**Background**

Electronics plants still fit relays, transformers, connectors and large capacitors by hand ahead of wave soldering. They need an odd-form component insertion machine that stands in the board line and does this work. We expect to build 120 a year for two-shift use in dry, clean halls.

**Goals**

- Take parts loose in bulk, sort them, and insert them at 1.5 s a part or better on average, board change apart.
- First part: body 12 x 12 x 25 mm, under 10 g, with leads 3.5 mm long. Later parts up to this size should need only change parts. The handling must be able to carry 200 g a part.
- Place leads within 0.1 mm of their holes and seat a part with up to 75 N.
- Let the operator refill parts while the machine runs, at a height of 1,100 mm at most, without reaching any danger.
- Give good access for service.

**Constraints**

- Boards: 60 x 60 to 300 x 300 mm, 1.6 mm thick, with 5 mm free along two edges. Fitted components stand up to 50 mm above and 15 mm below.
- Line: transport height 900 mm, front edge fixed, flow left to right, lead-in to IPC-SMEMA-9851. Neighbouring conveyors reach 40 mm inside our covers.
- Space: 1,650 mm along the line, 2,250 mm deep, 2,400 mm high, all fittings included. Mass up to 1,500 kg.
- Supply: single-phase 220 V, 3.3 kW connected; air at 0.5 MPa.
- Keyboard and mouse supports each bear a hand's 150 N.
- Safety distances to ISO 13857.
- A middle-priced product.
- We are a machine builder with our own assembly hall. We can buy from the usual sheet-metal, welding, machining, casting, forging, moulding, extrusion, printing, spring and circuit-board shops, and from motion and control catalogues.

# The design

**Where the 1.5 seconds go**

I start with the cycle. I assume 1 m/s and 8 m/s² across the machine, and 0.6 m/s and 10 m/s² vertically. Returning to the feeders, picking, showing the leads to a camera and travelling to the board take about 1.8 s, however many parts are carried. Each insertion adds about 0.6 s. One head therefore needs 2.4 s a part and fails. Two need (1.8 + 1.2) / 2 = 1.5 s, with nothing in hand. Four need 4.2 / 4, about 1.1 s, provided that all four pick at once. So I place four spindles at 60 mm pitch, with a feeder track under each and four upward cameras at the same pitch.

Either the head or the board must move. An inserted part isn't clinched. Without help from its leads, a body 12 wide and 25 high tips at 9.8 x 6 / 12.5 = 4.7 m/s², which is less than my acceleration. The board stays clamped and a gantry carries the head.

The gantry travels 650 mm along the line and 600 mm across it. Less the 180 mm between the outer spindles, every head covers 470 x 600 mm, which takes in tracks, cameras, reject bin and board.

**A stiff bridge within 1,500 kg**

A mineral-cast bed 250 mm thick would damp well, but it would weigh about 710 kg. A ground steel deck 24 mm thick weighs 1.25 x 0.953 x 0.024 x 7,850 = 224 kg. The bed would add nearly 490 kg and break the mass limit. I use the deck, on six pads of a welded frame of 80 x 80 x 6 tube. Two 50 mm steel risers bridge the conveyor and carry the Y rails, 1,020 mm apart.

The beam is a 110 x 190 mm 6063 extrusion with the X screw in its channel. Its section is about 8,300 mm², so a beam weighs 24 kg and a year takes 2.9 t, enough for our own die. Cut from solid, each would start at 61 kg. Only the seats are milled.

Both axes use a 750 W servo and a 20 x 20 ball screw. 3,000 rpm gives 1 m/s, and 2π x 2.4 N m x 0.9 / 0.02 m gives about 675 N. The Y axis moves some 80 kg, turning screw included, so 8 m/s² takes about 640 N, close to the rated force and a third of the peak. Two angular-contact bearings fix each screw at the motor; a deep-groove bearing floats at the far end.

Y is driven at the left only. A second motor and screw would remove the yaw, but they cost another drive. At the 2,000 N peak, with the carriage at the far right, the yaw is about 2,000 x 0.67 = 1,340 N m. Blocks 160 mm apart on two rails share it at 4.2 kN each. That is the price of one screw; the blocks' life under it, and the error it leaves at the head, have to be worked out before release.

Dowelled pairs that set the gantry and head square have one round hole and one slot, 2 mm longer and 0.04 mm wider than the dowel. Two round holes would demand a hole distance that a drilling jig can't hold. The screws carry the working loads.

**The spindles**

Picking needs 77 mm of descent and inserting 63 mm, so the stroke is 80 mm. A 100 W servo on a 20-tooth, 3 mm pulley moves 60 mm a turn and gives 33 N rated, 98 N peak. At insertion depth the return spring takes about 16 N and the moving weight gives back 5.5 N, leaving 88 N to seat a part.

That spring replaces a brake: 1 mm wire, 54 coils, 7 N at the top and 18 N at the bottom. Its plain shear stress is 8 x 18 x 11 / π = 504 MPa. It lifts the empty spindle when power fails, though near the top only 7 - 5.5 = 1.5 N is left to overcome friction, so the full return is to be tested. With a 200 g part the load is 7.5 N, so the spindle sinks a few millimetres before the spring holds it.

A 50 W servo turns each spindle through 3 : 1 and a hollow ball spline, which also brings air to the gripper. The upper bearing cup floats 0.15 mm each way, so the spline alone guides the shaft. Each jaw grips with 7 N. At a pad friction of 0.5 that holds 7 N, against 0.2 x (9.8 + 10) = 4 N for the heaviest part. The stainless fingers have a shoulder that pushes the part home, so the pads needn't.

Housing, slides and the main plates are milled from 6061; at 120 to 480 a year no casting tool pays. Sleeves and adapters are turned.

**Loose parts, and a hand near them**

One bowl serving four tracks would need diverters and would stop all heads at one jam. Four bowls each supply one part a cycle. They stand in a separate cabinet on its own feet, located on the machine by two conical pins and drawn on by two knobs. The cabinet's back wall leaves only 28 x 18 mm open above each track. The pick point is 165 mm behind it, where ISO 13857 asks 120, so the lids can be opened during running. An acrylic guard under the hood and a tongue on the cabinet's top leave a gap of 7 mm between cabinet and body. Without the tongue it would be 13 mm, which asks 120, and the head's motors come within about 105 mm.

The bowls are stainless: rolled wall, spun floor and a 16 x 2 mm ledge wound on edge, climbing at 3 degrees. What depends on the part is a sintered PA12 selector held by three screws. A moulding tool for each new component would never pay. The tracks are milled from bar, with a slot for the leads; tracks, hold-downs and fingers also change with the part. A track stops once its sensor sees a part, so the part is picked at rest.

**The board's edge**

Three belt sections let one board wait, one be worked on and one leave. Idler axes are 29 mm apart between sections, so a 60 mm board crosses. The rails end 45 mm inside the covers, which leaves 5 mm to the neighbour's conveyor. Each rail is one extruded length, flared 3.2 mm over 12 mm. Hexagon shafts drive both rails' belts at any width, and 12 x 2 screws move the rear rail and lock themselves.

Air-driven bars pinch the board up under the rail lips with 50 N each. A lifting plate with magnetic pins backs it against the insertion force. The pins are set by hand, and those in the rear rail's way must come off before narrowing.

**Covers, wiring, assembly**

Covers are 1.5 mm folded steel, powder-coated: at this volume laser and press brake need no tools. Left square, their cut edges can cut a hand, so they are deburred and rounded before coating. A 150 N hand at the tray's front edge bends its 3 mm sheet, along the line of its screws, to 150 x 190 / (300 x 3² / 6) = 63 MPa. The mouse shelf sees about 108 MPa. A 5 mm plate inside the pillar takes their screws.

Drives, feeders and the 24 V supply add up to 1.5 + 0.6 + 0.72 + 0.48 = 3.3 kW. Head cables run through two energy chains of 100 mm bend radius, eight times the thickest cable. The earth wires of both rear doors hang in a loop, about 440 mm long; led straight to the frame, they would be about 40 mm too short for full opening. Opening the stop circuit brakes the axes; 0.3 s later it removes drive power and frees the hood locks.

The electrical panel enters from the rear before its mullion. The deck is fitted out with conveyor, cameras and risers, then bolted down. Gantry, bench-built head, covers and cabinet follow. For service the rear panel comes off, and two gas springs with friction hold the hood.

**Against the brief**

The model below doesn't yet have the changes called for from here on. Its release waits for those to the board openings, clamp bars, rail lips, idlers and connected load.

- Rate: about 1.1 s by calculation; to be tested, including bowl output.
- Lead position of 0.1 mm: to be tested after camera calibration.
- Seating force: the spindle gives 88 N at peak. Whether the board holds against 75 N close to an edge, where a clamp bar gives only 50 N, is to be tested. The bar can't do it alone, so a support pin must stand near enough to take the other 25 N. On a lifting plate that began 12 mm in from the board's front edge, it could stand no nearer than 22 mm. The plate reaches that edge, so a pin can stand 11 mm in, but only left of the clamp bar's cylinder: from there to the stop, both cylinders, the board sensor and their hoses and lead take up the room. A 60 mm board lies wholly there, and the nearest pin under it stands about 21 mm in, behind the sensor.
- 200 g: holds in a straight lift by calculation; pad friction, and tilting of larger parts under sideways acceleration, to be tested.
- Sorting and change parts: provided for up to the first part's size; to be tested, since the selector must be tuned on real parts.
- Board sizes: met, 50 to 350 mm wide and 300 mm long within every head's reach. Clearance is 60 mm above, under a carried part's leads, and 20 mm below, where 50 and 15 are asked. During an insertion the gripper's body comes down to 49 mm above the board, so a 50 mm component must stand clear of it, as it must of the finger screws, which reach just as far out. That takes about 9 mm beside the part; whether the boards leave it is open, and has to be asked of the buyer.
- Free edge of 5 mm: missed. The clamp bars touch the underside from 4.5 to 6 mm in, so 6.3 mm must be free there, the guides' play included. They overlap the lip by only 0.5 mm. The idlers' studs reach 6.3 mm in, where they can strike a component under the board. Bars, lips, idlers and studs must all end 4.7 mm in, which is 5 less the play; that takes a narrower belt, whose pull and life have to be worked out.
- Transport height, fixed front edge, flow and lead-in: met. The belts carry at 900 mm, only the rear rail moves, the stop is at the right, and the flare is 3.2 mm at 15 degrees, against 3 or more at 30 or less.
- Space: met without the tunnels called for below, about 1,484 of 1,650 mm over the keyboard, 2,000 of 2,250 mm over lock and air regulator, and 2,161 of 2,400 mm to the tower's top.
- Mass: about 1,350 kg, estimated; to be weighed.
- Refilling: met, lids at 970 mm of the 1,100 allowed. The safety distance is kept at the slots over the tracks and at the 7 mm gap before the hood's guard: the head's motors come within about 105 mm of it, where 20 is asked.
- Safety distances elsewhere: missed at the board openings. They are 520 x 198 mm, and the grippers come within about 300 mm of them, so the neighbouring conveyors need tunnels. Behind a mouth up to 120 mm high 850 mm is asked, so each tunnel must reach some 550 mm out from our covers, which is beyond our space; their fit to those conveyors has to be settled with the buyer. Kept at the two fan inlets: the blades turn about 7 mm behind the baffle's face, where slots 11 mm wide would ask 100, so the baffle has rings of slots 4 mm wide, which ask 2.
- Hand loads: met, at 63 and 108 MPa against S235's yield of 235. Air: met, as the cylinders' forces are reckoned at the 0.5 MPa supplied.
- Electrical supply: missed. It is 3.3 kW by rated outputs, and losses come on top; the draw with losses is to be measured. The connected load must come down, first by a smaller servo for X, which moves only the head; whether that makes room for the losses has to be worked out, as has the acceleration left.
- Service access: provided; the hood's balance is to be tested.
- Two-shift life, the Z springs above all: to be tested. The fatigue of their hooks, which bend at about 32 x 18 x 5.5 / π = 1,010 MPa, has to be worked out first.
- Dry, clean halls: provided for by paint and zinc; the bare ground deck has to be kept oiled.
- Price: not costed.

Some weak spots remain. The head's belts have no guard except the locked hood. The part sensors' supply needs confirming. Tracks, motor brackets and fingers are slow to mill.

design.py (build123d, millimetres) builds the pieces and their assembly, and ends with product, the parts list, where each made piece names the folder of its shop programs. Its other words: bodies: what moves as one, the first standing still; joins: how the copies of a body hold; joints: a tree, each at 0 in the pose drawn; stops: copies that meet at the end of a range; loops: pins that close a linkage; couples: gears, screws, belts and cables; springs: their two ends; cables: drawn only; order: each copy with the way it comes from, and how far; show: about six seconds of the product at work; yearly: how many are made in a year; spec: the ratings, loads, sizes and flows of such a product; drives: what moves each axis; tools: tool points with their payload. Part 1 of 6:

FILE: design.py
"""Four-head odd-form insertion machine with a docked cabinet of four bowl feeders."""

import math
from collections import defaultdict
from contextlib import contextmanager
from functools import cache

from build123d import *


# ---------------------------------------------------------------- sizes
# X runs along the line from the middle of the body, Y back from its front face, Z up from the floor.

# The heads along the line, and the square part that bowls, tracks and fingers are cut for: width, height, length gripped
STATIONS, PART, BOARD_T = (-90, -30, 30, 90), (12, 25, 11), 1.6

# Body
SKIN = 1.5  # covers; every fold has one thickness as its inside radius, and cut edges are deburred and rounded before coating
HALF_W, DEPTH, SKIRT_Z, ROOF_Z = 725, 1050, 100, 1655
CORNER_R, SHOULDER_Z, SLOPE_RUN = 60, 1545, 105
SLOPE = (ROOF_Z - SHOULDER_Z) / SLOPE_RUN
WALL_TOP = SHOULDER_Z - 2.5
FEED_X = -50  # middle of hood, feeder opening and cabinet
MOUTH = (FEED_X - 375, FEED_X + 375)
REVEAL = 32
PORT_Y, PORT_Z, PORT_R, LINER_DEEP = (255, 775), (785, 983), 10, 95  # board opening
WALL_SCREW_YS, WALL_SCREW_ZS = [DEPTH / 2 + 207 * k for k in range(-2, 3)], (111, 764)
VENT_YS, VENT_ZS, VENT = [110 + 103 * k for k in range(4)], [143 + 26 * k for k in range(6)], (64, 11)
FAN_YS, FAN_Z, FAN_HOLE, FAN_SET_BACK, FAN_PITCH = (513, 730), 222, 104, 28, 105
GROMMET_AT, GROMMET_HOLE, GLAND_AT = (713, 649), 84, (838, 158)
NICHE_X, NICHE_Y, NICHE_Z = 390, 160, 1392
MONITOR, MONITOR_AT, VESA = (300, 36, 245), (568, 10, 1533), 100
STRIP, STRIP_AT, BUTTON_XS = (220, 36), (500, 1257), (-90, 0, 80)
SHELF_X, SHELF_Z, SHELF = 548, 1140, (150, 150)
TRAY_X, TRAY_Z, TRAY_TILT, KEYBOARD = 541, 1064, 20, (430, 165, 18)
TRAY_SCREW_XS, TRAY_T, LEAD_HOLE, PLUG_HOLE, LEAD_HOLE_AT = (-170, -40, 90), 3, 16, 25, (560, 1114)  # USB and HDMI plugs pass the larger hole
TOWER_AT, TOWER_D, TOWER_POLE, TOWER_TIER, TOWER_RING = (-560, 770), 57, 218, 82, 12
HOOD_Z, HOOD_GAP, HOOD_WINDOW = 1075, 3, ((-320, 320), (1130, 1460))
HANDLE_Z, HANDLE_POSTS, HANDLE_LONG = 1101, 265, 655
# Hood hinge, gas springs and everything on the rear face
HOOD_BACK, HOOD_OPENS, RIB_X, RIB_T, HOOD_LIP, GUARD_Z, GUARD_T = 330, 70, 363, 6, 30, 962, 4
HINGE_AXIS, HINGE_GAP, HINGE_HOLES = (12, 8), 3.5, [(34, -12), (34, 12)]
GAS_FOOT, GAS_HEAD, GAS_BOSS, HOOD_STOP_Z = (240, 1560), (38, 1522), 15, 1460
ROOF_SCREWS = (HALF_W - 18, (220, 550, 880))
REAR_X, REAR_RETURN, REAR_DOOR_Z, REAR_HINGE_ZS = 562, 46, (103, 753), (260, 596)
REAR_SCREWS = (585, (800, 1150, 1500))
APRON_Y, APRON_Z, APRON_STRIP, APRON_SCREW_ZS, FEEDER_WAY, FEEDER_WAY_Z = 3, (125, 785), (24, 4), (200, 450, 700), 50, 300
CONSOLE_X, CONSOLE_Z, CONSOLE_T, FAN_T, BAFFLE_T, EARTH_STUD = (330, 660), (1000, 1175), 5, 25, 4, 15
ISOLATOR_AT, REGULATOR_AT, AIR_HOLE_AT, REAR_STOP_AT = (645, 280), (-645, 520), (-593, 485), (450, 1300)

# Feeder cabinet, about FEED_X
CAB_HALF, CAB_Y, CAB_Z, CAB_STILE = 590, (-880, -10), (108, 975), 31.5
CAB_WINDOW_Z, CAB_DOOR_Z, CAB_TOP_Z, HAND_GAP = (546, 942), (110, 543), 960, 7  # the gap is between the cabinet's top and the hood's guard
DOOR_DEEP, DOOR_GAP, LOCK_X, LOCK_Z, LOCK = 17.5, 4, 75, 303, (26, 160)
COVER_Y, COVER_Z = (-603, -271), (226, 420)
CAB_FOOT_X, CAB_FOOT_YS, CAB_FOOT_Z = 550, (-820, -70), 70
LID_X, LID_Y, LID_T, LID_LAP, LID_GRIP = (45, 520), (-750, -110), 8, 15, (70, -690)
# Its frame and what stands in it
CAB_TUBE, CAB_POST, CAB_WALL, CAB_HINGE_ZS = 30, 50, 4, (190, 470)
CAB_IN_X, CAB_IN_Y = CAB_HALF - SKIN - CAB_TUBE, (CAB_Y[0] + SKIN + CAB_POST, CAB_Y[1] - SKIN - CAB_POST)
TABLE_Z, TABLE_T, TABLE_RAIL_XS, TABLE_SCREW_Y = 545, 16, (-400, 0, 400), 340
PILLAR, PILLAR_PITCH, BASE_PLATE, BASE_T = 80, 130, 310, 15
BOWL_R, BOWL_H, BOWL_Z, FLOOR_T, FLOOR_RIM, CONE = 150, 115, 810, 2, 24, (25, 20)
LEDGE, LEDGE_PITCH, LEDGE_SWEEP, LEDGE_BANK, DROP = (16, 2), 46, 675, 5, 0.5  # it climbs at 3 degrees; each piece of the parts' way lies a DROP under the one before
LANE, LEAD_SLOT, OUTLET, TRACK_W, TRACK_SLOT = 13, (5, 4.5), 80, 24, 9  # the part's leads, 3.5 long, stand within 3.5 across
STEP, STEP_WIDE, LANE_LEAN, LANE_T, LANDING_GUIDE, OUTLET_GUIDE = 22, 10, 9, 7, 18, (4, 12)
WIPER_AT, STEP_AT, LEAN_AT, NOTCH_TO, SELECTOR_SCREW_ANGLES = (-95, -80), -70, (-50, -10), 29, (-85, -75, 35)  # degrees round the bowl, from where the outlet leaves it
TRACK_XS, BOWL_YS, TRACK_END, TRACK_Z, TRACK_H, TRACK_SEAT = STATIONS[2:], (-660, -300), 150, 875, 25, 15  # a track under each head: all four pick at once
VIBRATOR_YS, VIBRATOR_LONGS, VIBRATOR_Z, STAND_PILLARS = (-265, -128), (260, 128), 780, [(-45, -100), (45, -100), (0, -415)]
PICK_IN, FULL_SENSOR_IN, HOLD_DOWN_Y, HOLD_DOWN_SCREWS = 15, 60, (-122, -22), [(y, 5) for y in (-105, -40)]  # from a track's ends
CONTROLLERS, FEEDER_BOX_AT, CAB_EARTH_AT = [(x, -700) for x in (-240, -110, 110, 240)], (-175, -545), (38, -740)
DOCK_XS, DOCK_Z, DOCK_T, DOCK_D, LID_RIB = (-320, 320), 700, 15, 20, 25
LANE_R = BOWL_R - LANE / 2
BOWLS = [(side * (x + LANE_R), y, side) for side in (-1, 1) for x, y in zip(TRACK_XS, BOWL_YS)]

# Base frame, deck and risers
TUBE, TUBE_WALL, POST_X, POST_YS, MID_RAIL_Y, FRAME_Z = 80, 6, 585, (140, 890), 642, (120, 740)
PAD_T, WALL_RAIL_T, WALL_RAIL_LEG, WALL_RAIL_SCREW = 20, 6, 42, 31
DECK_Z, DECK_T, DECK_X, DECK_Y = 784, 24, 625, (65, 1018)
PADS = [(x, y) for x in (-POST_X, 0, POST_X) for y in POST_YS]
RISER_X, RISER_T, RISER_TOP, RISER_WINDOW, RISER_WINDOW_TOP = 510, 50, 1100, (275, 785), 1005
RISER_BOLT_YS, RISER_DOWEL_YS, RISER_DOWEL_SEAT = (88, 240, 820, 985), (200, 950), (10, 20)
SKIM, SCREW_GUARD_Z, SCREW_GUARD_SCREWS = 1, 1008, [(y, 995) for y in (120, 250, 810, 985)]  # the faces that carry a ball screw are milled so deep

# Gantry
X_STROKE, Y_STROKE, BEAM_Y = 650, 600, 590
GUIDE_H, GUIDE_HOLES, GUIDE_PITCH = 30, (36, 32), 60  # size-20 profile rail and blocks
Y_RAIL, X_RAIL, Y_BLOCKS, X_BLOCKS, X_RAIL_Z = 856, 940, 80, 95, 70
SADDLE_T, SADDLE_X, SADDLE_Y, SADDLE_TONGUE = 20, (-30, 105), 125, (-122, 50)
BEAM_BOLTS, BEAM_DOWELS = [(x, y) for x in (-106, -45, 17) for y in (-28, 28)], [(-106, 0), (17, 0)]
BEAM_LONG, BEAM_DEEP, BEAM_HIGH, CHANNEL = 1090, 110, 190, (60, 96)
BEAM_FACE, BEAM_Z = BEAM_Y - BEAM_DEEP / 2, RISER_TOP + GUIDE_H + SADDLE_T + BEAM_HIGH / 2
LEAD, SCREW_H, BRACKET, KEEPER_T, BUFFER, OVERRUN = 20, 45, (100, 80, 85), 8, 10, 10
NUT_START = BRACKET[0] + KEEPER_T + BUFFER + OVERRUN + 30  # from the motor's flange to the nut block's middle
Y_SCREW_Z, Y_NUT_OFFSET = 1055, 40
BRACKET_FOOT, BRACKET_BOLTS, BRACKET_DOWELS = 20, [(s, v) for s in (26, 62) for v in (-30, 30)], [(44, -30), (44, 30)]
END_T, END_WALL, END_FOOT, END_BOLTS = 24, 5, 42, [(s, v) for s in (8, 34) for v in (-35, 35)]
NUT_BLOCK_HOLES, KEEPER_HOLES = [(s, v) for s in (-11, 11) for v in (-22, 22)], 22
FLAG, LIMIT, HOME_IN, NIP = 30, 3, 43, 0.3  # a flag trips its limit sensor 3 beyond the stroke; the fixed bearings stand proud of their seat
X_SENSOR_XS, Y_SENSOR_YS = ((-end, HOME_IN - end, end) for end in ((stroke + FLAG) / 2 + LIMIT for stroke in (X_STROKE, Y_STROKE)))
X_SENSOR_Y, Y_SENSOR_Z = 25, 1070
Y_TROUGH_Z, Y_TROUGH_X, Y_TROUGH_SCREWS, X_TROUGH_Y, X_TROUGH_SCREWS = 1012, 720, (180, 600, 940), (42, 141), (-530, -20, 380)
CHAIN, CHAIN_R, CHAIN_END, CHAIN_SCREWS = (93, 27), 100, 40, (10, 24)  # energy chains: width and height outside, bend radius, length of an end bracket
X_CHAIN_AT, Y_CHAIN_AT = (-140, sum(X_TROUGH_Y) / 2), (669, 520)  # where each leaves its two end brackets at mid-stroke

# Head: X from its middle, Y from the head plate's front, Z from the top of the spindle housing
CARRIAGE, HEAD_T, HEAD_X, HEAD_TOP, HEAD_Z = (280, 16, 194), 12, (-122, 135), 213, 1130
HEAD_Y = BEAM_FACE - GUIDE_H - CARRIAGE[1] - HEAD_T
SPINDLE_Y, Z_STROKE = -50, 80
HOUSING, SLEEVE_SEAT, KEEPER_PLATE_T, R_CENTRES = (244, 78, 24), 21, 5, 52.5
HOUSING_SCREW_XS, HOUSING_DOWELS = (-105, -45, 45, 105), [(x, -HOUSING[2] / 2) for x in (-75, 75)]
KEEPER_SCREWS = [(x, y) for x in (-116, 0, 116) for y in (-28, -72)]
HEAD_SCREWS, HEAD_DOWELS = [(x, z) for x in (-72, 108) for z in (80, 150)], [(-12, 65), (48, 165)]
Z_RAIL_X, Z_RAIL_Z, Z_RAIL, Z_BLOCK_Z, Z_STOP_ZS, Z_SENSOR_Z = -12, 115, 125, 155, (46, 184), 208
Z_BELT_X, Z_IDLER_Z, Z_MOTOR_Z, MOTOR_PLATE_ZS = 18, 25, 235, (185, 203)  # all before the head plate passes under the monitor's niche
SLIDE_Z, NOSE_TOP, SLIDE_TOP, SPRING_FOOT, SPRING_HEAD, SPRING_Y = 117, 139, 185, (-22, 122), (-11, 250), -32
PULLEY_R, BELT_T, R_PULLEY_RS = 9.2, 1.2, (18.85, 6.1)  # tips of 20 teeth at 3 mm, and of 60 and 20 teeth at 2 mm
SHAFT_END, GRIPPER_Z, GRIPPER_H, JAW_X, JAW_STROKE, TIP_Z = -62, -70, 44, 7, 2, -149
CANOPY_Z, CANOPY_T, CANOPY_SCREW_ZS, BOARD, BOARD_HOLES = 310, 4, (178, 203), (90, 64), (82, 56)
HEAD_BOARD_AT, VALVES_AT, JUNCTION_AT, DOWN_CAMERA_Z = (-28, 50), (-108, 50), (80, 52), 8

# Conveyor: Y from the board's front edge, Z from the transport height
LINE_Z, LINE_Y, LINE_HALF, WIDTH, WIDTHS = 900, 340, 680, 340, (50, 350)
# Its drives, clamp and cameras
SECTIONS, DRIVE_XS, IDLER_X, DRIVE_Z, DRIVE_R = (-455, 0, 455), (-420, 165, 420), 213, -70, 14
SIDE_Y, SIDE_Z, NOSE_Z, LINE_RAIL_SCREWS, SNUB = (-14, -4), (-110, -2), -42, (-160, 0, 160), (26, -63)
GUIDE_Y, LEDGE_Y, LIP_Y, RAIL_TOP, IDLER_ROOM, FLARE = -0.3, 4.2, 5, 7, 16, (12, 3.2)  # lead-in of IPC-SMEMA-9851: 3 or more, at 30 degrees or less
EDGE_AT, EDGE_LIFT, CLAMP_BAR, CLAMP_BAR_TOP = (20, -58), 4, (210, 15), -0.5
STAND_Y, GUIDE_SHAFT_X, WIDTH_SCREW_X, WIDTH_Z, WIDTH_LEAD, HEX, HEX_BORE = 425, 285, 345, -78, 2, 10, 10.1  # shafts and screws pass outside the belts' loops
FRONT_FOOT_X, REAR_FOOT_X, LINE_FOOT, IDLER_SLOT, WIDTH_SENSOR_AT = 460, 230, (44, 36, 40), (8.5, 5.5), (-120, -45)
STOP_AT, STOP_SPACER, STOP_LIFT, LINE_SENSOR_XS, LIFT, LIP_Z, UNDER_BOARD = (122, -53), 10, 25, (-480, 80, 480), 22, 3.6, 20
CLAMP_Y, CLAMP_BOLTS, SUPPORT = 515, [(x, y) for x in (-44, 44) for y in (-18, 18)], (276, (-175, 163), 8)  # the support plate reaches the board's front edge
SUPPORT_SCREWS, SUPPORT_PINS = [(x, y) for x in (-13, 13) for y in (-8, 8)], [(x, y) for x in (-100, 0, 80) for y in (-65, 45)]
CAMERA_Y, CAMERA_Z, CAMERA_BOX_X, BIN_AT = 235, 895, 130, (235, 225)

# Electrical panel, as X and Z
PANEL_LUG, PANEL_T, PANEL_Z, PANEL_BOLT_XS, PANEL_BOLT_ZS = (40, 8, 72), 4, (218, 656), (-500, -140, 384), (232, 628)
PANEL_Y = MID_RAIL_Y + TUBE / 2 + PANEL_LUG[1]
BIG_DRIVES, SMALL_DRIVES = [(x, 560) for x in (430, 495)], [(-60 + 58 * k, 560) for k in range(8)]
STEP_DRIVES, PC_AT, SUPPLY_AT, FILTER_AT = [(-270 + 50 * k, 310) for k in range(4)], (-330, 560), (-40, 310), (60, 310)
DIN_X, DIN_ZS, DIN_LONG, BASE_BOARD_AT, BASE_VALVES_AT, BASE_JUNCTION_AT = 365, (310, 414), 330, (-370, 310), (-480, 310), (140, 422)

PRESS, GROOVE_3M, FLAT = 0.015, 1.8, 0.5  # a small bearing's interference in aluminium; the groove of a 3 mm pulley; a shaft's flat for a set screw
DOWEL_SLOT, LEAD_IN = (2, 0.04), 0.5  # the slot for the second dowel of a pair is so much longer and wider than the dowel

# Fasteners: pitch, clearance hole, head diameter
METRIC = {2.5: (0.45, 2.9, 4.5), 3: (0.5, 3.4, 5.5), 4: (0.7, 4.5, 7), 5: (0.8, 5.5, 8.5), 6: (1, 6.6, 10), 8: (1.25, 9, 13),
          10: (1.5, 11, 16), 12: (1.75, 13.5, 18), 16: (2, 17.5, 24), 20: (2.5, 22, 30)}
CLINCH = {4: (5.4, 7.9), 5: (6.4, 8.7)}  # shank, body
INSERT = (5, 8)  # heat-set, M4: outside, length

DC01, S235, ALU, STAINLESS = "steel DC01", "mild steel S235", "aluminium 6061-T6", "stainless steel 304"
WHITE, GREY, BLACK, DARK = "#f3f3f8 paint", "#74787c paint", "#0c1820 paint", "#2a2c30 paint"
ZINC, BRIGHT, ANODISED, PLASTIC = "zinc steel", "aluminium", "black anodised aluminium", "#1d1d22 plastic"

# ---------------------------------------------------------------- features

WAYS = {"+X": (1, 0, 0), "-X": (-1, 0, 0), "+Y": (0, 1, 0), "-Y": (0, -1, 0), "+Z": (0, 0, 1), "-Z": (0, 0, -1)}
CUT, MID = Mode.SUBTRACT, [(0, 0)]
PIECES = {}


def made(name, material, finish, **more):
    """Lists the piece that the function below builds as one that the shop makes."""
    def listed(make):
        PIECES[name] = {"folder": make.__name__.removeprefix("make_"), "material": material, "finish": finish, **more}
        return cache(make)
    return listed


def bought(name, sold_as, material="steel", finish="steel", **more):
    """Lists the piece that the function below builds as a bought one."""
    def listed(make):
        PIECES[name] = {"bought": sold_as, "material": material, "finish": finish, **more}
        return cache(make)
    return listed


def pm(half, about=0):
    return about - half, about + half


def grid(us, vs):
    return [(u, v) for u in us for v in vs]


def moved(points, du, dv):
    return [(u + du, v + dv) for u, v in points]


def ring(radius, angles):
    return [(radius * math.cos(math.radians(a)), radius * math.sin(math.radians(a))) for a in angles]


def spots(side, level, points):
    """Places on the face that looks toward side; a point gives the other two of x, y, z, in that order."""
    point = {"X": lambda u, v: (level, u, v), "Y": lambda u, v: (u, level, v), "Z": lambda u, v: (u, v, level)}[side[1]]
    return [Location(Plane(point(u, v), (0, 1, 0) if side[1] == "X" else (1, 0, 0), WAYS[side])) for u, v in points]


def threads(side, level, points, d, deep, male=False, pitch=None):
    """The threads of a bought part, from that face inward."""
    return [{"male": male, "d": d, "pitch": pitch or METRIC[d][0], "from": tuple(at.position), "to": tuple((at * Pos(0, 0, -deep)).position)}
            for at in spots(side, level, points)]


def outline(plane, corners):
    """A sketch through corners (u, v), or (u, v, radius) where they are rounded."""
    with BuildSketch(plane) as sketch:
        Polygon(*[c[:2] for c in corners], align=None)
        for u, v, radius in (c for c in corners if len(c) > 2 and c[2]):
            fillet(sketch.vertices().sort_by_distance((u, v, 0))[0], radius)
    return sketch.sketch


def rectangle(us, vs, radius=0):
    return [(us[0], vs[0], radius), (us[1], vs[0], radius), (us[1], vs[1], radius), (us[0], vs[1], radius)]


def across(axis, level):
    return {"X": Plane.YZ.offset(level), "Y": Plane.XZ.offset(-level), "Z": Plane.XY.offset(level)}[axis]


def prism(axis, span, corners, mode=Mode.ADD):
    """An outline extruded along an axis, between two levels."""
    extrude(outline(across(axis, min(span)), corners), abs(span[1] - span[0]), dir=WAYS["+" + axis], mode=mode)


def block(xs, ys, zs, mode=Mode.ADD):
    with Locations((min(xs), min(ys), min(zs))):
        Box(abs(xs[1] - xs[0]), abs(ys[1] - ys[0]), abs(zs[1] - zs[0]), align=Align.MIN, mode=mode)


def boss(side, level, points, d, high):
    with Locations(*spots(side, level, points)):
        Cylinder(d / 2, high, align=(Align.CENTER, Align.CENTER, Align.MIN))


def drill(side, level, points, d, deep):
    with Locations(*spots(side, level, points)):
        Cylinder(d / 2, deep, align=(Align.CENTER, Align.CENTER, Align.MAX), mode=CUT)


def tap(side, level, points, m, deep):
    """Blind threads, with the core hole three pitches deeper."""
    drill(side, level, points, m, deep)
    drill(side, level, points, m - METRIC[m][0], deep + 3 * METRIC[m][0])


def clear(side, level, points, m, deep, sunk=0):
    """Clearance holes for a screw, counterbored if its head is sunk."""
    drill(side, level, points, METRIC[m][1], deep)
    if sunk:
        drill(side, level, points, METRIC[m][2] + 1, sunk)


def seat(side, level, points, d, deep, lead=LEAD_IN):
    """A fitting bore with its lead-in."""
    drill(side, level, points, d, deep)
    with Locations(*spots(side, level, points)):
        Cone(d / 2 - 0.1, d / 2 + lead, lead + 0.1, align=(Align.CENTER, Align.CENTER, Align.MAX), mode=CUT)


def slots(axis, span, points, long, wide, angle=0):
    with BuildSketch(across(axis, min(span))) as sketch:
        with Locations(*points):
            SlotOverall(long, wide, rotation=angle)
    extrude(sketch.sketch, abs(span[1] - span[0]), dir=WAYS["+" + axis], mode=CUT)


def dowel_slot(side, level, pair, d, deep):
    """A slot with its lead-in for the second dowel of a pair. It points at the first, so that it holds across that line only."""
    first, second = (at.position for at in spots(side, level, pair))
    for grow, amount, taper in ((0, deep, 0), (2 * LEAD_IN, LEAD_IN, 45)):
        with BuildSketch(Plane(second, second - first, WAYS[side])) as sketch:
            SlotOverall(d + DOWEL_SLOT[0] + grow, d + DOWEL_SLOT[1] + grow)
        extrude(sketch.sketch, -amount, taper=taper, mode=CUT)


def turned(profile, mode=Mode.ADD):
    """A profile of (radius, z) revolved about Z."""
    revolve(outline(Plane.XZ, profile), Axis.Z, mode=mode)


def stepped(z, *steps, bore=0):
    """The profile of a round piece: from z upward, (diameter, length) after each other."""
    profile = [(bore / 2, z)]
    for d, long in steps:
        profile += [(d / 2, z), (d / 2, z := z + long)]
    return profile + [(bore / 2, z)]


def folded(axis, span, path, t=SKIN):
    """Sheet folded along an axis. The path follows one face, and the metal lies to its left; a third number is an inside radius."""
    ways = [(Vector(*b[:2]) - Vector(*a[:2])).normalized() for a, b in zip(path, path[1:])]
    near, far = [], []
    for k, corner in enumerate(path):
        a, b = ways[max(k - 1, 0)], ways[min(k, len(ways) - 1)]
        shift, turn, inside = (a + b) * (t / (1 + a.dot(b))), a.cross(b).Z, corner[2] if len(corner) > 2 else t
        radii = (0, 0) if abs(turn) < 1e-9 else (inside + t, inside) if turn > 0 else (inside, inside + t)
        near.append((*corner[:2], radii[0]))
        far.append((corner[0] - shift.Y, corner[1] + shift.X, radii[1]))
    prism(axis, span, near + far[::-1])


def tube(axis, span, size, wall):
    """A hollow section about an axis."""
    prism(axis, span, rectangle(pm(size[0] / 2), pm(size[1] / 2), 2 * wall))
    prism(axis, span, rectangle(pm(size[0] / 2 - wall), pm(size[1] / 2 - wall), wall), CUT)


def lapped(plane, wheels, grow):
    """The outline of a band round wheels (u, v, radius), listed anticlockwise; one that presses on its back has a negative radius."""
    with BuildSketch(plane) as sketch:
        with BuildLine():
            leaves = [math.atan2(b[1] - a[1], b[0] - a[0]) - math.acos((a[2] - b[2]) / math.dist(a[:2], b[:2])) for a, b in zip(wheels, wheels[1:] + wheels[:1])]
            on = lambda w, angle: (w[0] + (w[2] + grow) * math.cos(angle), w[1] + (w[2] + grow) * math.sin(angle))
            for k, wheel in enumerate(wheels):
                middle = leaves[k - 1] + (leaves[k] - leaves[k - 1]) % math.copysign(math.tau, wheel[2]) / 2
                ThreePointArc(on(wheel, leaves[k - 1]), on(wheel, middle), on(wheel, leaves[k]))
                Line(on(wheel, leaves[k]), on(wheels[(k + 1) % len(wheels)], leaves[k]))
        make_face()
    return sketch.sketch


def belt(axis, span, wheels):
    """The back of a toothed belt as it lies on its pulleys' tips; its teeth are left out"""
    with BuildPart() as part:
        for grow, mode in ((BELT_T, Mode.ADD), (0, CUT)):
            extrude(lapped(across(axis, span[0]), wheels, grow), span[1] - span[0], dir=WAYS["+" + axis], mode=mode)
    return part.part


def grooves(count, tip, wide):
    """The middles of a timing pulley's round grooves."""
    return ring(tip - 0.15 * wide, [360 * k / count for k in range(count)])


# ---------------------------------------------------------------- standard parts


@cache
def make_cap_screw(m, long):
    with BuildPart() as part:
        turned(stepped(-long, (m, long), (METRIC[m][2], m)))
        prism("Z", (0.45 * m, m), ring(0.46 * m, range(0, 360, 60)), CUT)
    return part.part


@cache
def make_button_screw(m, long):
    head, high = {3: 2.85, 4: 3.8, 5: 4.75, 6: 5.25}[m], 0.55 * m
    with BuildPart() as part:
        turned([(0, -long), (m / 2, -long), (m / 2, 0), (head, 0), (head, 0.15 * high), (0.9 * head, 0.4 * high), (0.4 * head, high), (0, high)])
        prism("Z", (0.3 * high, high), ring(0.33 * m, range(0, 360, 60)), CUT)
    return part.part


@cache
def make_set_screw(m, long):
    with BuildPart() as part:
        turned([(0, -long), (0.39 * m, -long), (m / 2, 0.12 * m - long), (m / 2, 0), (0, 0)])
    return part.part


@cache
def make_nut(m):
    with BuildPart() as part:
        prism("Z", (0, {16: 14.8, 20: 18}[m]), ring(METRIC[m][2] / math.sqrt(3), range(0, 360, 60)))
        drill("-Z", 0, MID, m, m)
    return part.part


@cache
def make_clinch_nut(m):
    with BuildPart() as part:
        turned(stepped(-0.9, (CLINCH[m][0], 0.9), (CLINCH[m][1], 2), bore=m))
    return part.part


@cache
def make_insert():
    with BuildPart() as part:
        turned(stepped(-INSERT[1], INSERT, bore=4))
    return part.part


@cache
def make_dowel(d, long):
    with BuildPart() as part:
        Cylinder(d / 2, long, align=(Align.CENTER, Align.CENTER, Align.MIN))
        chamfer(part.edges().filter_by(GeomType.CIRCLE), d / 10)
    return part.part


@cache
def make_ring(bore, outside, wide):
    """A bearing's ring, a spacer or a circlip, standing on z = 0."""
    with BuildPart() as part:
        turned(stepped(0, (outside, wide), bore=bore))
    return part.part


# Bore, outside, width, outside of the inner ring, and the name it is sold by
BEARINGS = {"7002": (15, 32, 9, 20.4, "angular contact ball bearing 7002 P5"), "6002": (15, 32, 9, 20.4, "BEARING 6002"),
            "6806": (30, 42, 7, 33.8, "sealed ball bearing 6806"), "6800": (10, 19, 5, 12.9, "BEARING 6800"),
            "6803": (17, 26, 5, 19.9, "BEARING 6803"), "688": (8, 16, 5, 10.6, "BEARING 688")}


def make_inner_ring(kind):
    bore, _, wide, middle, _ = BEARINGS[kind]
    return make_ring(bore, middle, wide)


def make_outer_ring(kind):
    _, outside, wide, middle, _ = BEARINGS[kind]
    return make_ring(middle + 0.2, outside, wide)


# ---------------------------------------------------------------- covers of the body


def side_wall(side, pillar):
    """Side wall, round corner and front pillar in one sheet; side is 1 on the right and -1 on the left."""
    out, inner, top = side * HALF_W, side * (HALF_W - SKIN), ROOF_Z - 3 * SKIN
    run, face, skin = (top - WALL_TOP) / SLOPE, "+X" if side > 0 else "-X", (side * HALF_W, side * (HALF_W - SKIN))
    with BuildPart() as part:
        plan = [(pillar, REVEAL), (pillar, 0), (out, 0, CORNER_R - SKIN), (out, DEPTH), (side * REAR_X, DEPTH), (side * REAR_X, DEPTH - REAR_RETURN)]
        folded("Z", (SKIRT_Z, top), plan[::side])
        prism("X", pm(HALF_W), [(CORNER_R, WALL_TOP + CORNER_R * SLOPE), (run, top), (CORNER_R, top)], CUT)
        prism("X", pm(HALF_W), [(DEPTH - 2 * SKIN, WALL_TOP), (DEPTH, WALL_TOP), (DEPTH, top), (DEPTH - 2 * SKIN - run, top)], CUT)
        block((0, side * (HALF_W - CORNER_R)), (0, CORNER_R), (WALL_TOP, top), CUT)
        block((0, side * (REAR_X + 2 * SKIN)), (DEPTH - REAR_RETURN, DEPTH), (REAR_DOOR_Z[1] + 2, top), CUT)
        if side > 0:
            block((NICHE_X, out), (0, NICHE_Y), (NICHE_Z, top), CUT)
        else:  # the corner's edge climbs under the roof's slope, square to the sheet
            cuts = []
            for angle in range(0, 91, 10):
                away = (-math.sin(math.radians(angle)), -math.cos(math.radians(angle)), 0)
                edge = WALL_TOP + SLOPE * CORNER_R * (1 + away[1])
                cuts.append(outline(Plane((out + CORNER_R, CORNER_R, 0), away, (away[1], -away[0], 0)), rectangle(pm(5, CORNER_R), (edge, ROOF_Z))))
            loft(cuts, mode=CUT)
        folded("Y", (NICHE_Y + 10, DEPTH - SLOPE_RUN - 10), [(out, top - 10), (out, ROOF_Z - SKIN), (out - side * 30, ROOF_Z - SKIN)][::side])
        prism("X", skin, rectangle(PORT_Y, PORT_Z, PORT_R), CUT)
        slots("X", skin, grid(VENT_YS, VENT_ZS), *VENT)
        clear(face, out, grid(WALL_SCREW_YS, WALL_SCREW_ZS), 6, SKIN)
        drill("+Z", ROOF_Z - SKIN, grid([side * ROOF_SCREWS[0]], ROOF_SCREWS[1]), CLINCH[5][0], SKIN)
        drill("+Y", DEPTH, grid([side * REAR_SCREWS[0]], REAR_SCREWS[1]), CLINCH[5][0], SKIN)
        drill(face, side * (REAR_X + SKIN), [(DEPTH - y, z + dz) for z in REAR_HINGE_ZS for y, dz in HINGE_HOLES], CLINCH[4][0], SKIN)
        if side > 0:
            drill(face, out, grid(FAN_YS, [FAN_Z]), FAN_HOLE, SKIN)
            drill(face, out, [GROMMET_AT], GROMMET_HOLE, SKIN)
            drill(face, out, [GLAND_AT], 20.5, SKIN)
            drill("-Y", 0, moved(grid(BUTTON_XS, [0]), *STRIP_AT), 22.5, SKIN)
            drill("-Y", 0, [LEAD_HOLE_AT], PLUG_HOLE, SKIN)
            clear("-Y", 0, SHELF_SCREWS + TRAY_SCREWS, 5, SKIN)
            drill("+Y", DEPTH, [ISOLATOR_AT], 22.5, SKIN)
        else:
            drill("+Y", DEPTH, moved(grid(pm(20), [0]), *REGULATOR_AT), CLINCH[5][0], SKIN)
            drill("+Y", DEPTH, [AIR_HOLE_AT], LEAD_HOLE, SKIN)
    return part.part


SHELF_SCREWS = grid(pm(50, SHELF_X), [SHELF_Z + 16])
TRAY_SCREWS, GUARD_SCREWS = moved(grid(TRAY_SCREW_XS, [-18]), TRAY_X, TRAY_Z), grid(range(-320, 321, 160), [19])
HOOD_HINGE_XS, TOWER_SCREWS = pm(250, FEED_X), ring(27, (90, 210, 330))


@made("Right wall", DC01, WHITE)
def make_right_wall():
    return side_wall(1, MOUTH[1])


@made("Left wall", DC01, WHITE)
def make_left_wall():
    return side_wall(-1, MOUTH[0])


@made("Port liner", DC01, WHITE)
def make_port_liner():
    """Half of the tunnel behind a board opening."""
    wide, high = (PORT_Y[1] - PORT_Y[0]) / 2, (PORT_Z[1] - PORT_Z[0]) / 2
    with BuildPart() as part:
        folded("X", (SKIN - LINER_DEEP, 0), [(wide, -0.2), (wide, -high, PORT_R), (-wide, -high, PORT_R), (-wide, -0.2)])
    return part.part


@made("Fan baffle", DC01, WHITE)
def make_fan_baffle():
    t, deep = BAFFLE_T, SKIN - FAN_SET_BACK
    with BuildPart() as part:
        folded("Y", pm(62), [(deep, -64), (deep, 76), (0, 76), (0, 104)], t)
        with BuildSketch(Plane.YZ.offset(deep - t)):
            for r in (52, 45, 38, 31):  # slots 4 wide keep fingers from the blades
                Circle(r)
                Circle(r - 4, mode=CUT)
            Rectangle(8, 110, mode=CUT)
            Rectangle(110, 8, mode=CUT)
        extrude(amount=t, mode=CUT)
        drill("+X", deep, grid(pm(FAN_PITCH / 2), pm(FAN_PITCH / 2)), 4, t)
    return part.part


@made("Console plate", S235, WHITE)
def make_console_plate():
    """Inside the right pillar; it carries a hand that leans on the tray or the shelf"""
    with BuildPart() as part:
        prism("Y", (0, CONSOLE_T), rectangle(CONSOLE_X, CONSOLE_Z, 6))
        drill("-Y", 0, SHELF_SCREWS, 5, CONSOLE_T)
        clear("-Y", 0, TRAY_SCREWS, 5, CONSOLE_T)
        drill("-Y", 0, [LEAD_HOLE_AT], PLUG_HOLE + 10, CONSOLE_T)
    return part.part


@made("Tower plate", S235, WHITE)
def make_tower_plate():
    """Spreads a knock on the tower over the roof"""
    with BuildPart() as part:
        prism("Z", (-4, 0), rectangle(pm(80), pm(80), 30))
        drill("+Z", 0, TOWER_SCREWS, 4, 4)
        drill("+Z", 0, MID, LEAD_HOLE + 10, 4)
    return part.part


@made("Monitor niche", DC01, WHITE)
def make_monitor_niche():
    """Back, cheek and floor, from the corner where they meet."""
    wide, deep, high = HALF_W - SKIN - NICHE_X, SKIN - NICHE_Y, ROOF_Z - SKIN - NICHE_Z
    with BuildPart() as part:
        block((SKIN, wide), (0, SKIN), (SKIN, high))
        folded("Z", (3 * SKIN, high), [(0, deep), (0, 0), (10, 0)])
        folded("X", (3 * SKIN, wide), [(0, 10), (0, 0), (deep, 0)])
        prism("X", (-SKIN, 0), [(deep, WALL_TOP - NICHE_Z), (deep + (ROOF_Z - WALL_TOP) / SLOPE, high + SKIN), (deep, high + SKIN)], CUT)
        fillet(part.edges().filter_by(Axis.Z).sort_by_distance((wide, deep, 0))[0], CORNER_R - SKIN)
        clear("-Y", 0, moved(ARM_SCREWS, MONITOR_AT[0] - NICHE_X, MONITOR_AT[2] - NICHE_Z), 5, SKIN)
        drill("-Y", 0, [(MONITOR_AT[0] - NICHE_X, MONITOR_AT[2] - NICHE_Z)], PLUG_HOLE, SKIN)
    return part.part


ARM_SCREWS = grid(pm(45), pm(78))


@made("Monitor bracket", DC01, WHITE)
def make_monitor_bracket():
    """A hat section from the niche to the monitor's VESA 100 holes"""
    deep = MONITOR_AT[1] + MONITOR[1] + 2 - NICHE_Y
    with BuildPart() as part:
        folded("X", pm(62), [(0, -90), (0, -64), (deep, -64), (deep, 64), (0, 64), (0, 90)], 2)
        clear("-Y", deep - 2, grid(pm(VESA / 2), pm(VESA / 2)), 4, 2)
        drill("-Y", deep - 2, MID, 36, 2)
        drill("+Y", 0, ARM_SCREWS, CLINCH[5][0], 2)
    return part.part


@made("Roof", DC01, WHITE)
def make_roof():
    rise = ROOF_Z - SHOULDER_Z
    along = math.hypot(1, SLOPE)
    with BuildPart() as part:
        folded("X", pm(HALF_W), [(DEPTH, -rise), (DEPTH - SLOPE_RUN, 0), (SLOPE_RUN, 0), (0, -rise)])
        block(MOUTH, (-5, HOOD_BACK), (-rise - 5, 5), CUT)
        block((NICHE_X, HALF_W), (-5, NICHE_Y), (-rise - 5, 5), CUT)
        with BuildSketch(Plane((CORNER_R - HALF_W, CORNER_R, CORNER_R * SLOPE - rise), (1, 0, 0), (0, -SLOPE, 1))):
            Rectangle(CORNER_R + 5, CORNER_R * along + 5, align=Align.MAX)
            Ellipse(CORNER_R, CORNER_R * along, mode=CUT)
        extrude(amount=5, both=True, mode=CUT)
        clear("+Z", 0, grid(pm(ROOF_SCREWS[0]), ROOF_SCREWS[1]), 5, SKIN)
        clear("+Z", 0, moved(TOWER_SCREWS, *TOWER_AT), 4, SKIN)
        drill("+Z", 0, [TOWER_AT], LEAD_HOLE, SKIN)
    return part.part


@made("Hood jamb", S235, WHITE)
def make_hood_jamb():
    """Closes the side of the roof's opening and carries the gas spring's boss and the switch"""
    under = lambda y: (y, WALL_TOP + 0.3 + y * SLOPE)
    with BuildPart() as part:
        prism("X", pm(2), [under(4), (4, WALL_TOP + 1), (REVEAL + 2, WALL_TOP + 1), (REVEAL + 2, HOOD_STOP_Z - 30), (70, HOOD_STOP_Z - 30, 5), (70, GAS_FOOT[1] - 18, 5),
                           (GAS_FOOT[0] + 18, GAS_FOOT[1] - 18, 8), (GAS_FOOT[0] + 18, 1590, 5), (HOOD_BACK + 5, 1590, 5), (HOOD_BACK + 5, ROOF_Z - SKIN), (SLOPE_RUN + 2, ROOF_Z - SKIN), under(SLOPE_RUN - 1)])
        drill("+X", 2, grid([48], pm(16, HOOD_STOP_Z)), 4, 4)
    return part.part


SPRING_BOSS = [(3, 0), (10, 0), (10, GAS_BOSS - 0.5), (9.5, GAS_BOSS), (3, GAS_BOSS)]


@made("Spring boss", S235, WHITE)
def make_spring_boss():
    """Holds a gas spring's pin clear of the hood's rib"""
    with BuildPart() as part:
        turned(SPRING_BOSS)
    return part.part


@made("Hinge bar", S235, WHITE)
def make_hinge_bar():
    """Under the roof behind the hood"""
    with BuildPart() as part:
        block(pm((MOUTH[1] - MOUTH[0]) / 2), (0, 5), (-46, -SKIN))
        drill("-Y", 0, [(x - FEED_X + dx, -down) for x in HOOD_HINGE_XS for down, dx in HINGE_HOLES], 4, 5)
    return part.part


@made("Hood", DC01, BLACK)
def make_hood():
    half = (MOUTH[1] - MOUTH[0]) / 2 - HOOD_GAP
    with BuildPart() as part:
        folded("X", pm(half), [(HOOD_BACK - HINGE_GAP, ROOF_Z), (SLOPE_RUN, ROOF_Z), (0, SHOULDER_Z), (0, HOOD_Z), (HOOD_LIP, HOOD_Z)])
        drill("-Z", HOOD_Z, GUARD_SCREWS, CLINCH[4][0], SKIN)
        prism("Y", (0, SKIN), rectangle(*HOOD_WINDOW, 6), CUT)
        clear("-Y", 0, grid(pm(HANDLE_POSTS), [HANDLE_Z]), 6, SKIN)
    return part.part


@made("Hood rib", S235, BLACK)
def make_hood_rib():
    """Stiffens each side of the hood and takes the gas spring's rod"""
    top = ROOF_Z - SKIN
    with BuildPart() as part:
        prism("X", pm(RIB_T / 2), [(SKIN, HOOD_Z + 5), (20, HOOD_Z + 5), (26, HOOD_Z + 60), (26, 1495), (54, 1510, 8), (54, 1560), (118, top - 25), (275, top - 25, 5), (275, top),
                           (SLOPE_RUN + 0.7, top, 3), (SKIN, SHOULDER_Z - 0.7, 3)])
        drill("+X", RIB_T / 2, [GAS_HEAD], 6, RIB_T)
    return part.part


@made("Hood window", "acrylic", "#16303f clear plastic")
def make_hood_window():
    (left, right), (low, high) = HOOD_WINDOW
    with BuildPart() as part:
        prism("Y", (0, 4), rectangle((left - 15, right + 15), (low - 15, high + 15), 5))
    return part.part


@made("Hand guard", "acrylic", "clear")
def make_hand_guard():
    with BuildPart() as part:
        folded("X", pm((MOUTH[1] - MOUTH[0]) / 2 - HOOD_GAP), [(HOOD_LIP, HOOD_Z), (0, HOOD_Z), (0, GUARD_Z)], GUARD_T)
        drill("+Z", HOOD_Z, GUARD_SCREWS, 5.5, GUARD_T)  # with room to swell
    return part.part


APRON_HALF = (MOUTH[1] - MOUTH[0]) / 2
APRON_SCREWS = grid(pm(APRON_HALF - APRON_STRIP[0] / 2), APRON_SCREW_ZS)


@made("Apron", DC01, WHITE)
def make_apron():
    """Closes the front below the feeder opening, and is screwed on from outside"""
    low, high = APRON_Z
    with BuildPart() as part:
        block(pm(APRON_HALF - 1), (0, SKIN), (low + 2 * SKIN, high - 2 * SKIN))
        folded("X", pm(APRON_HALF - APRON_STRIP[0] - 2), [(20, high), (0, high), (0, low), (20, low)])
        clear("-Y", 0, APRON_SCREWS, 5, SKIN)
        drill("-Y", 0, [(0, FEEDER_WAY_Z)], FEEDER_WAY, SKIN)
        drill("-Y", 0, grid(DOCK_XS, [DOCK_Z]), 36, SKIN)
    return part.part


@made("Apron strip", S235, WHITE)
def make_apron_strip():
    """On a front pillar's return; it takes the apron's screws"""
    wide, t = APRON_STRIP
    with BuildPart() as part:
        block(pm(wide / 2), (0, t), APRON_Z)
        drill("-Y", 0, grid([0], APRON_SCREW_ZS), 5, t)
    return part.part


@made("Rear panel", DC01, WHITE)
def make_rear_panel():
    """Comes off for work on the gantry"""
    low = REAR_DOOR_Z[1] + 4
    with BuildPart() as part:
        block(pm(REAR_SCREWS[0] + 15), (0, SKIN), (low + 2 * SKIN, WALL_TOP))
        folded("X", pm(REAR_X - 2), [(-16, low), (SKIN, low), (SKIN, low + 10)])
        clear("+Y", SKIN, grid(pm(REAR_SCREWS[0]), REAR_SCREWS[1]), 5, SKIN)
        drill("+Y", SKIN, [REAR_STOP_AT], 22.5, SKIN)
    return part.part


def door(wide, high, lock_z, side):
    """A door from the plane of its hinges toward side, about its middle height; its outer face is y = 0."""
    hinge, free, lock = side * HINGE_GAP, side * (wide - DOOR_GAP / 2), side * (wide - LOCK_X)
    with BuildPart() as part:
        block((hinge, free - side * 2 * SKIN), (0, SKIN), pm(high / 2 - 2 * SKIN))
        folded("X", (hinge, free - side * 4 * SKIN), [(DOOR_DEEP, high / 2), (0, high / 2), (0, -high / 2), (DOOR_DEEP, -high / 2)])
        folded("Z", pm(high / 2 - 4 * SKIN), [(free - side * 10, 0), (free, 0), (free, DOOR_DEEP)][::side])
        prism("Y", (0, SKIN), rectangle(pm(10.2, lock), pm(60.2, lock_z), 2), CUT)
        clear("-Y", 0, grid([lock], pm(70, lock_z)), 4, SKIN)
    return part.part


@made("Rear door", DC01, WHITE)
def make_rear_door():
    """Before the electrical panel"""
    return door(REAR_X, REAR_DOOR_Z[1] - REAR_DOOR_Z[0], 0, 1)


@made("Button strip", "aluminium 5052-H32", "#4a4d52 paint")
def make_button_strip():
    with BuildPart() as part:
        prism("Y", (-2, 0), rectangle(pm(STRIP[0] / 2), pm(STRIP[1] / 2), 2))
        drill("+Y", 0, grid(BUTTON_XS, [0]), 22.5, 2)
    return part.part


@made("Mouse shelf", S235, WHITE)
def make_mouse_shelf():
    with BuildPart() as part:
        folded("X", pm(SHELF[0] / 2), [(-SHELF[1], -TRAY_T), (0, -TRAY_T), (0, 26)], TRAY_T)
        fillet(part.edges().filter_by(Axis.Z).group_by(Axis.Y)[0], 8)
        clear("+Y", 0, moved(SHELF_SCREWS, -SHELF_X, -SHELF_Z), 5, TRAY_T)
    return part.part


def on_tray(along, above=0):
    """A point (y, z) so far down the keyboard tray's slope."""
    c, s = math.cos(math.radians(TRAY_TILT)), math.sin(math.radians(TRAY_TILT))
    return -25 - along * c - above * s, above * c - along * s


@made("Keyboard tray", S235, WHITE)
def make_keyboard_tray():
    with BuildPart() as part:
        folded("X", pm(KEYBOARD[0] / 2 - 15), [(0, -44), (0, 0), on_tray(0), on_tray(KEYBOARD[1] + 5), on_tray(KEYBOARD[1] + 5, 14)], TRAY_T)
        prism("X", (HALF_W - CORNER_R - TRAY_X - 5, KEYBOARD[0]), [on_tray(8, 5), on_tray(8, -50), (5, -55), (5, 8)], CUT)
        drill("+Y", 0, moved(TRAY_SCREWS, -TRAY_X, -TRAY_Z), CLINCH[5][0], TRAY_T)
    return part.part


# ---------------------------------------------------------------- fittings of the covers

HINGE = "concealed weld-on hinge, opening 100 degrees"
LOCK_NAME = "flush swing-handle cam lock with key"
GAS_SPRING = "gas spring 140 N, stroke 130, with friction stop and end damping"
GAS_LONG, HOOD_PIVOT = math.dist(GAS_FOOT, GAS_HEAD), (HOOD_BACK - HINGE_AXIS[0], ROOF_Z - HINGE_AXIS[1])
GAS_STROKE = ((Vector(GAS_HEAD) - HOOD_PIVOT).rotate(Axis.Z, -HOOD_OPENS) + HOOD_PIVOT - GAS_FOOT).length - GAS_LONG
TOWER = "signal tower 24 V 5 W, three tiers"


@bought("Hinge foot", HINGE, finish=ZINC)
def make_hinge_foot():
    x, y = HINGE_AXIS
    with BuildPart() as part:
        prism("Z", pm(20), [(0, 22), (x + 3, 22), (x + 3, 25), (3, 25), (3, 42), (0, 42)])
        block(pm(3, x), (y, 22), pm(9.8))
        boss("+Z", -9.8, [HINGE_AXIS], 10, 19.6)
        boss("+Z", -20, [HINGE_AXIS], 5, 40)
        clear("+X", 3, HINGE_HOLES, 4, 3)
    return part.part


@bought("Hinge leaf", HINGE, finish=ZINC)
def make_hinge_leaf():
    x = HINGE_AXIS[0]
    with BuildPart() as part:
        block((x, x + 34), (SKIN, SKIN + 3), pm(20))
        boss("+Z", -20, [HINGE_AXIS], 10, 40)
        block((0, x + 6), (0, 20), pm(10), CUT)
        drill("+Z", 20, [HINGE_AXIS], 5.1, 40)
    return part.part


@bought("Door lock", LOCK_NAME, "zinc", "chrome", threads=threads("+Y", 0, grid([0], pm(70)), 4, 5.5))
def make_door_lock():
    with BuildPart() as part:
        prism("Y", (-6.5, 0), rectangle(pm(LOCK[0] / 2), pm(LOCK[1] / 2), 8))
        prism("Y", (0, 20), rectangle(pm(10), pm(60), 2))
        prism("Y", (-6.5, -5.5), rectangle(pm(9), (-25, 72), 4), CUT)
        drill("-Y", -6.5, [(0, -48)], 16, 1)
        drill("+Y", 20, MID, 8.1, 12)
        drill("+Y", 0, grid([0], pm(70)), 4, 5.5)
    return part.part


@bought("Lock cam", LOCK_NAME, finish=ZINC)
def make_lock_cam():
    with BuildPart() as part:
        prism("Y", (DOOR_DEEP + 4.7, DOOR_DEEP + 7.7), rectangle((-9, 60), pm(9), 6))
        boss("+Y", 8, MID, 8, DOOR_DEEP - 2)
    return part.part


@bought("Gas spring", GAS_SPRING, finish=DARK, grams=130)
def make_gas_spring():
    """The hood asks 165 N of each when shut and 132 N when open, so the pair balances it, and their friction holds it wherever it is let go."""
    with BuildPart() as part:
        turned(stepped(5, (8, 9), (15, GAS_STROKE + 27)))
        boss("+X", -8.9, MID, 16, 15.8)
        drill("-Z", 19, MID, 6.1, GAS_STROKE + 22)
        drill("-Z", 19, MID, 12.1, 12 + GAS_STROKE)
        drill("+X", 7, MID, 8.1, 16)
    return part.part


@bought("Gas spring rod", GAS_SPRING, finish="chrome")
def make_gas_spring_rod():
    with BuildPart() as part:
        turned(stepped(25, (12, 6), (6, GAS_LONG - 36)))
        boss("+X", -8.9, [(0, GAS_LONG)], 16, 15.8)
        drill("+X", 7, [(0, GAS_LONG)], 8.1, 16)
    return part.part


@bought("Spring pin", "shoulder screw 8 x 16, M6", threads=threads("+Z", 0, MID, 6, 6, True))
def make_spring_pin():
    with BuildPart() as part:
        turned(stepped(-6, (6, 6), (8, 16), (13, 5.5)))
        prism("Z", (18, 21.5), ring(2.3, range(0, 360, 60)), CUT)
    return part.part

@bought("Hood switch", "two-channel safety door switch 24 V with magnetic guard lock and bumper", "PA6", "#c0281e plastic")
def make_hood_switch():
    with BuildPart() as part:
        block((0, 14), (-22, 12), pm(24))
        clear("+X", 14, grid([0], pm(16)), 4, 14)
    return part.part


@bought("Hood handle", "tubular handle 20 x 655", "aluminium", "#6a6d72 paint", threads=threads("+Y", 0, grid(pm(HANDLE_POSTS), [0]), 6, 14))
def make_hood_handle():
    with BuildPart() as part:
        boss("+X", -HANDLE_LONG / 2, [(-40, 0)], 20, HANDLE_LONG)
        for x in pm(HANDLE_POSTS):
            prism("X", pm(11, x), [(0, -11), (0, 11), (-55, 15, 13), (-55, -15, 13)])
        drill("+Y", 0, grid(pm(HANDLE_POSTS), [0]), 6, 14)
    return part.part


MONITOR_NAME = "industrial monitor 12 inch, 24 V 15 W, VESA 100"


@bought("Monitor", MONITOR_NAME, "aluminium", "#55565c paint", grams=2200, threads=threads("+Y", MONITOR[1], grid(pm(VESA / 2), pm(VESA / 2)), 4, 8))
def make_monitor():
    wide, deep, high = MONITOR
    with BuildPart() as part:
        prism("Y", (0, deep), rectangle(pm(wide / 2), pm(high / 2), 3))
        block(pm(wide / 2 - 25), (0, 4), pm(high / 2 - 23), CUT)
        drill("+Y", deep, grid(pm(VESA / 2), pm(VESA / 2)), 4, 8)
    return part.part


@bought("Monitor glass", MONITOR_NAME, "glass", "#b9c2d8 plastic")
def make_monitor_glass():
    with BuildPart() as part:
        block(pm(MONITOR[0] / 2 - 26.5), (2, 4), pm(MONITOR[2] / 2 - 24.5))
    return part.part


@bought("Keyboard", "USB keyboard 5 V", "ABS", PLASTIC, grams=600)
def make_keyboard():
    wide, deep, high = KEYBOARD
    with BuildPart() as part:
        prism("Z", (0, high - 4), rectangle(pm(wide / 2), (-deep, 0), 6))
        chamfer(part.edges().group_by(Axis.Z)[0], 3.5)
        keys = grid([-198 + 19 * k for k in range(22) if k not in (15, 18)], [-142 + 21 * k for k in range(6)])
        with Locations(*spots("+Z", high - 2, keys)):
            Box(16, 17, 4)
    return part.part


@bought("Mouse", "USB mouse 5 V", "ABS", PLASTIC, grams=90)
def make_mouse():
    with BuildPart() as part:
        for z, long, wide in ((0, 60, 31), (12, 60, 32), (25, 46, 27), (33, 24, 16), (36, 6, 4)):
            with BuildSketch(Plane.XY.offset(z)):
                Ellipse(long, wide)
        loft()
    return part.part


def panel_switch(head, behind):
    """A device for a 22 mm panel hole: its head on z = 0, its thread and contacts below."""
    with BuildPart() as part:
        turned(stepped(-behind, (21, behind - 16), (22, 16), *head))
    return part.part


PANEL_THREAD = threads("+Z", 0, MID, 22, 16, True, 1)


@bought("Push button", "push button 22 mm, 24 V 3 A", "PA6", PLASTIC, threads=PANEL_THREAD)
def make_push_button():
    return panel_switch([(29, 4), (22, 3)], 40)


@bought("Front stop button", "latching stop button 22 mm, two channels, 24 V 3 A", "PA6", PLASTIC, threads=PANEL_THREAD)
def make_front_stop_button():
    return panel_switch([(29, 4), (18, 4), (30, 7)], 40)


@bought("Rear stop button", "emergency stop button 22 mm, two channels, 24 V 3 A", "PA6", "#c0281e plastic", threads=PANEL_THREAD)
def make_rear_stop_button():
    return panel_switch([(30, 8), (20, 8), (40, 12)], 40)


@bought("Isolator", "lockable mains isolator switch 230 V 25 A, 22 mm", "PA6", "#c0281e plastic", threads=PANEL_THREAD)
def make_isolator():
    return panel_switch([(60, 8), (44, 22)], 55)


@bought("Panel nut", "panel nut M22 x 1", "brass", ZINC, threads=threads("+Z", 5, MID, 22, 5, pitch=1))
def make_panel_nut():
    with BuildPart() as part:
        prism("Z", (0, 5), ring(15, range(0, 360, 60)))
        drill("+Z", 5, MID, 22, 5)
    return part.part


@bought("Mains gland", "cable gland M20 x 1.5 with strain relief", "PA6", PLASTIC, threads=threads("+Z", 0, MID, 20, 9, True, 1.5))
def make_mains_gland():
    with BuildPart() as part:
        turned(stepped(-9, (20, 9), (28, 4), (25, 9), bore=10))
    return part.part


@bought("Gland nut", "lock nut M20 x 1.5", "PA6", PLASTIC, threads=threads("+Z", 5, MID, 20, 5, pitch=1.5))
def make_gland_nut():
    with BuildPart() as part:
        prism("Z", (0, 5), ring(14, range(0, 360, 60)))
        drill("+Z", 5, MID, 20, 5)
    return part.part


def grommet(hole, outside, bore):
    with BuildPart() as part:
        turned(stepped(-SKIN - 2, (hole + 1.4, 2), (hole, SKIN), (outside, 3), bore=bore))
        if not bore:
            turned(stepped(1.5, (0.6 * hole, 1.5), bore=0.2 * hole), CUT)
    return part.part


@bought("Line grommet", "membrane grommet 84 for the line signal cables", "rubber", "black rubber")
def make_line_grommet():
    return grommet(GROMMET_HOLE, 102, 0)


@bought("Lead grommet", "grommet 16", "rubber", "black rubber")
def make_lead_grommet():
    return grommet(LEAD_HOLE, 24, 10)


@bought("Split grommet", "split grommet 25 for leads with plugs", "rubber", "black rubber")
def make_split_grommet():
    return grommet(PLUG_HOLE, PLUG_HOLE + 6, 10)


@bought("Feeder grommet", "grommet 50", "rubber", "black rubber")
def make_feeder_grommet():
    return grommet(FEEDER_WAY, FEEDER_WAY + 10, 40)


@bought("Tower pole", TOWER, "aluminium", "#dcdce0 paint", grams=350)
def make_tower_pole():
    with BuildPart() as part:
        turned(stepped(0, (70, 4), (32, 14), (22, TOWER_POLE - 18), (TOWER_D, 42)))
        drill("-Z", 0, MID, 14, TOWER_POLE)
        drill("-Z", 0, MID, 26, 4)
        clear("+Z", 4, TOWER_SCREWS, 4, 4)
    return part.part


@bought("Green lamp", TOWER, "PC", "#4db31e plastic", grams=90)
@bought("Yellow lamp", TOWER, "PC", "#eeea1a plastic", grams=90)
@bought("Red lamp", TOWER, "PC", "#e8101c plastic", grams=90)
def make_lamp():
    with BuildPart() as part:
        turned(stepped(0, (TOWER_D - 2, TOWER_TIER - TOWER_RING)))
    return part.part


@bought("Tower ring", TOWER, "PC", "#f3f3f8 plastic")
def make_tower_ring():
    """One joins each tier to the next, and the last caps the tower."""
    with BuildPart() as part:
        turned(stepped(TOWER_TIER - TOWER_RING, (TOWER_D, TOWER_RING)))
        fillet(part.edges().filter_by(GeomType.CIRCLE), 0.8)
    return part.part


@bought("Fan", "axial fan 120 x 25, 24 V 6 W", "PBT-GF30", PLASTIC, grams=190)
def make_fan():
    with BuildPart() as part:
        prism("Z", (0, FAN_T), rectangle(pm(60), pm(60), 5))
        drill("+Z", FAN_T, MID, 114, FAN_T)
        boss("+Z", 3, MID, 48, FAN_T - 3)
        block(pm(58), pm(3), (FAN_T - 3, FAN_T))
        for k in range(7):
            with Locations(Rot(0, 0, 360 * k / 7) * Pos(38, 0, 11) * Rot(30, 0, 0)):
                Box(32, 30, 1.5)
        clear("+Z", FAN_T, grid(pm(FAN_PITCH / 2), pm(FAN_PITCH / 2)), 4, FAN_T)
    return part.part


@bought("Fan duct", "foam ring 122 x 106 x 38", "foam", "black rubber")
def make_fan_duct():
    """Makes the fan draw from outside; drawn as it sits, squeezed by 30%"""
    return make_ring(FAN_HOLE + 2, 122, FAN_SET_BACK - SKIN)


@bought("Earth stud", "weld-on earthing point, contact disc 30 with stud M5 x 15, toothed washer, ring terminal and nut")
def make_earth_stud():
    with BuildPart() as part:
        turned(stepped(0, (30, 2), (10, 2), (8, 4), (5, EARTH_STUD - 8)))
    return part.part


@bought("Air regulator", "air filter-regulator with shut-off valve, gauge and pressure switch, 5 micron", "aluminium", BRIGHT, grams=400)
def make_air_regulator():
    with BuildPart() as part:
        block(pm(30), (0, 3), (-45, 10))
        block(pm(25), (3, 48), (-55, -15))
        boss("-Z", -55, [(0, 26)], 38, 75)
        boss("+Z", -15, [(0, 32)], 28, 8)
        boss("+Y", 48, [(0, -35)], 38, 14)
        clear("+Y", 3, grid(pm(20), [0]), 5, 3)
    return part.part


@bought("Machine foot", "levelling mount 155, M20 stud, 15 kN", finish="#55565a paint", threads=threads("+Z", 170, MID, 20, 105, True))
def make_machine_foot():
    with BuildPart() as part:
        turned([(0, 0), (77, 0, 4), (77, 20, 6), (52, 62, 6), (10, 65), (10, 170), (0, 170)])
    return part.part


@bought("Cabinet foot", "levelling foot 85, M16 stud", finish="#45464a paint", threads=threads("+Z", 112, MID, 16, 67, True))
def make_cabinet_foot():
    with BuildPart() as part:
        turned([(0, 0), (43, 0, 3), (43, 12, 4), (14, 32), (12, 45), (8, 45), (8, 112), (0, 112)])
    return part.part


# ---------------------------------------------------------------- base frame

RAIL_X, RAIL_Y, POST_HIGH = POST_X - TUBE / 2, (POST_YS[1] - POST_YS[0] - TUBE) / 2, FRAME_Z[1] - FRAME_Z[0]
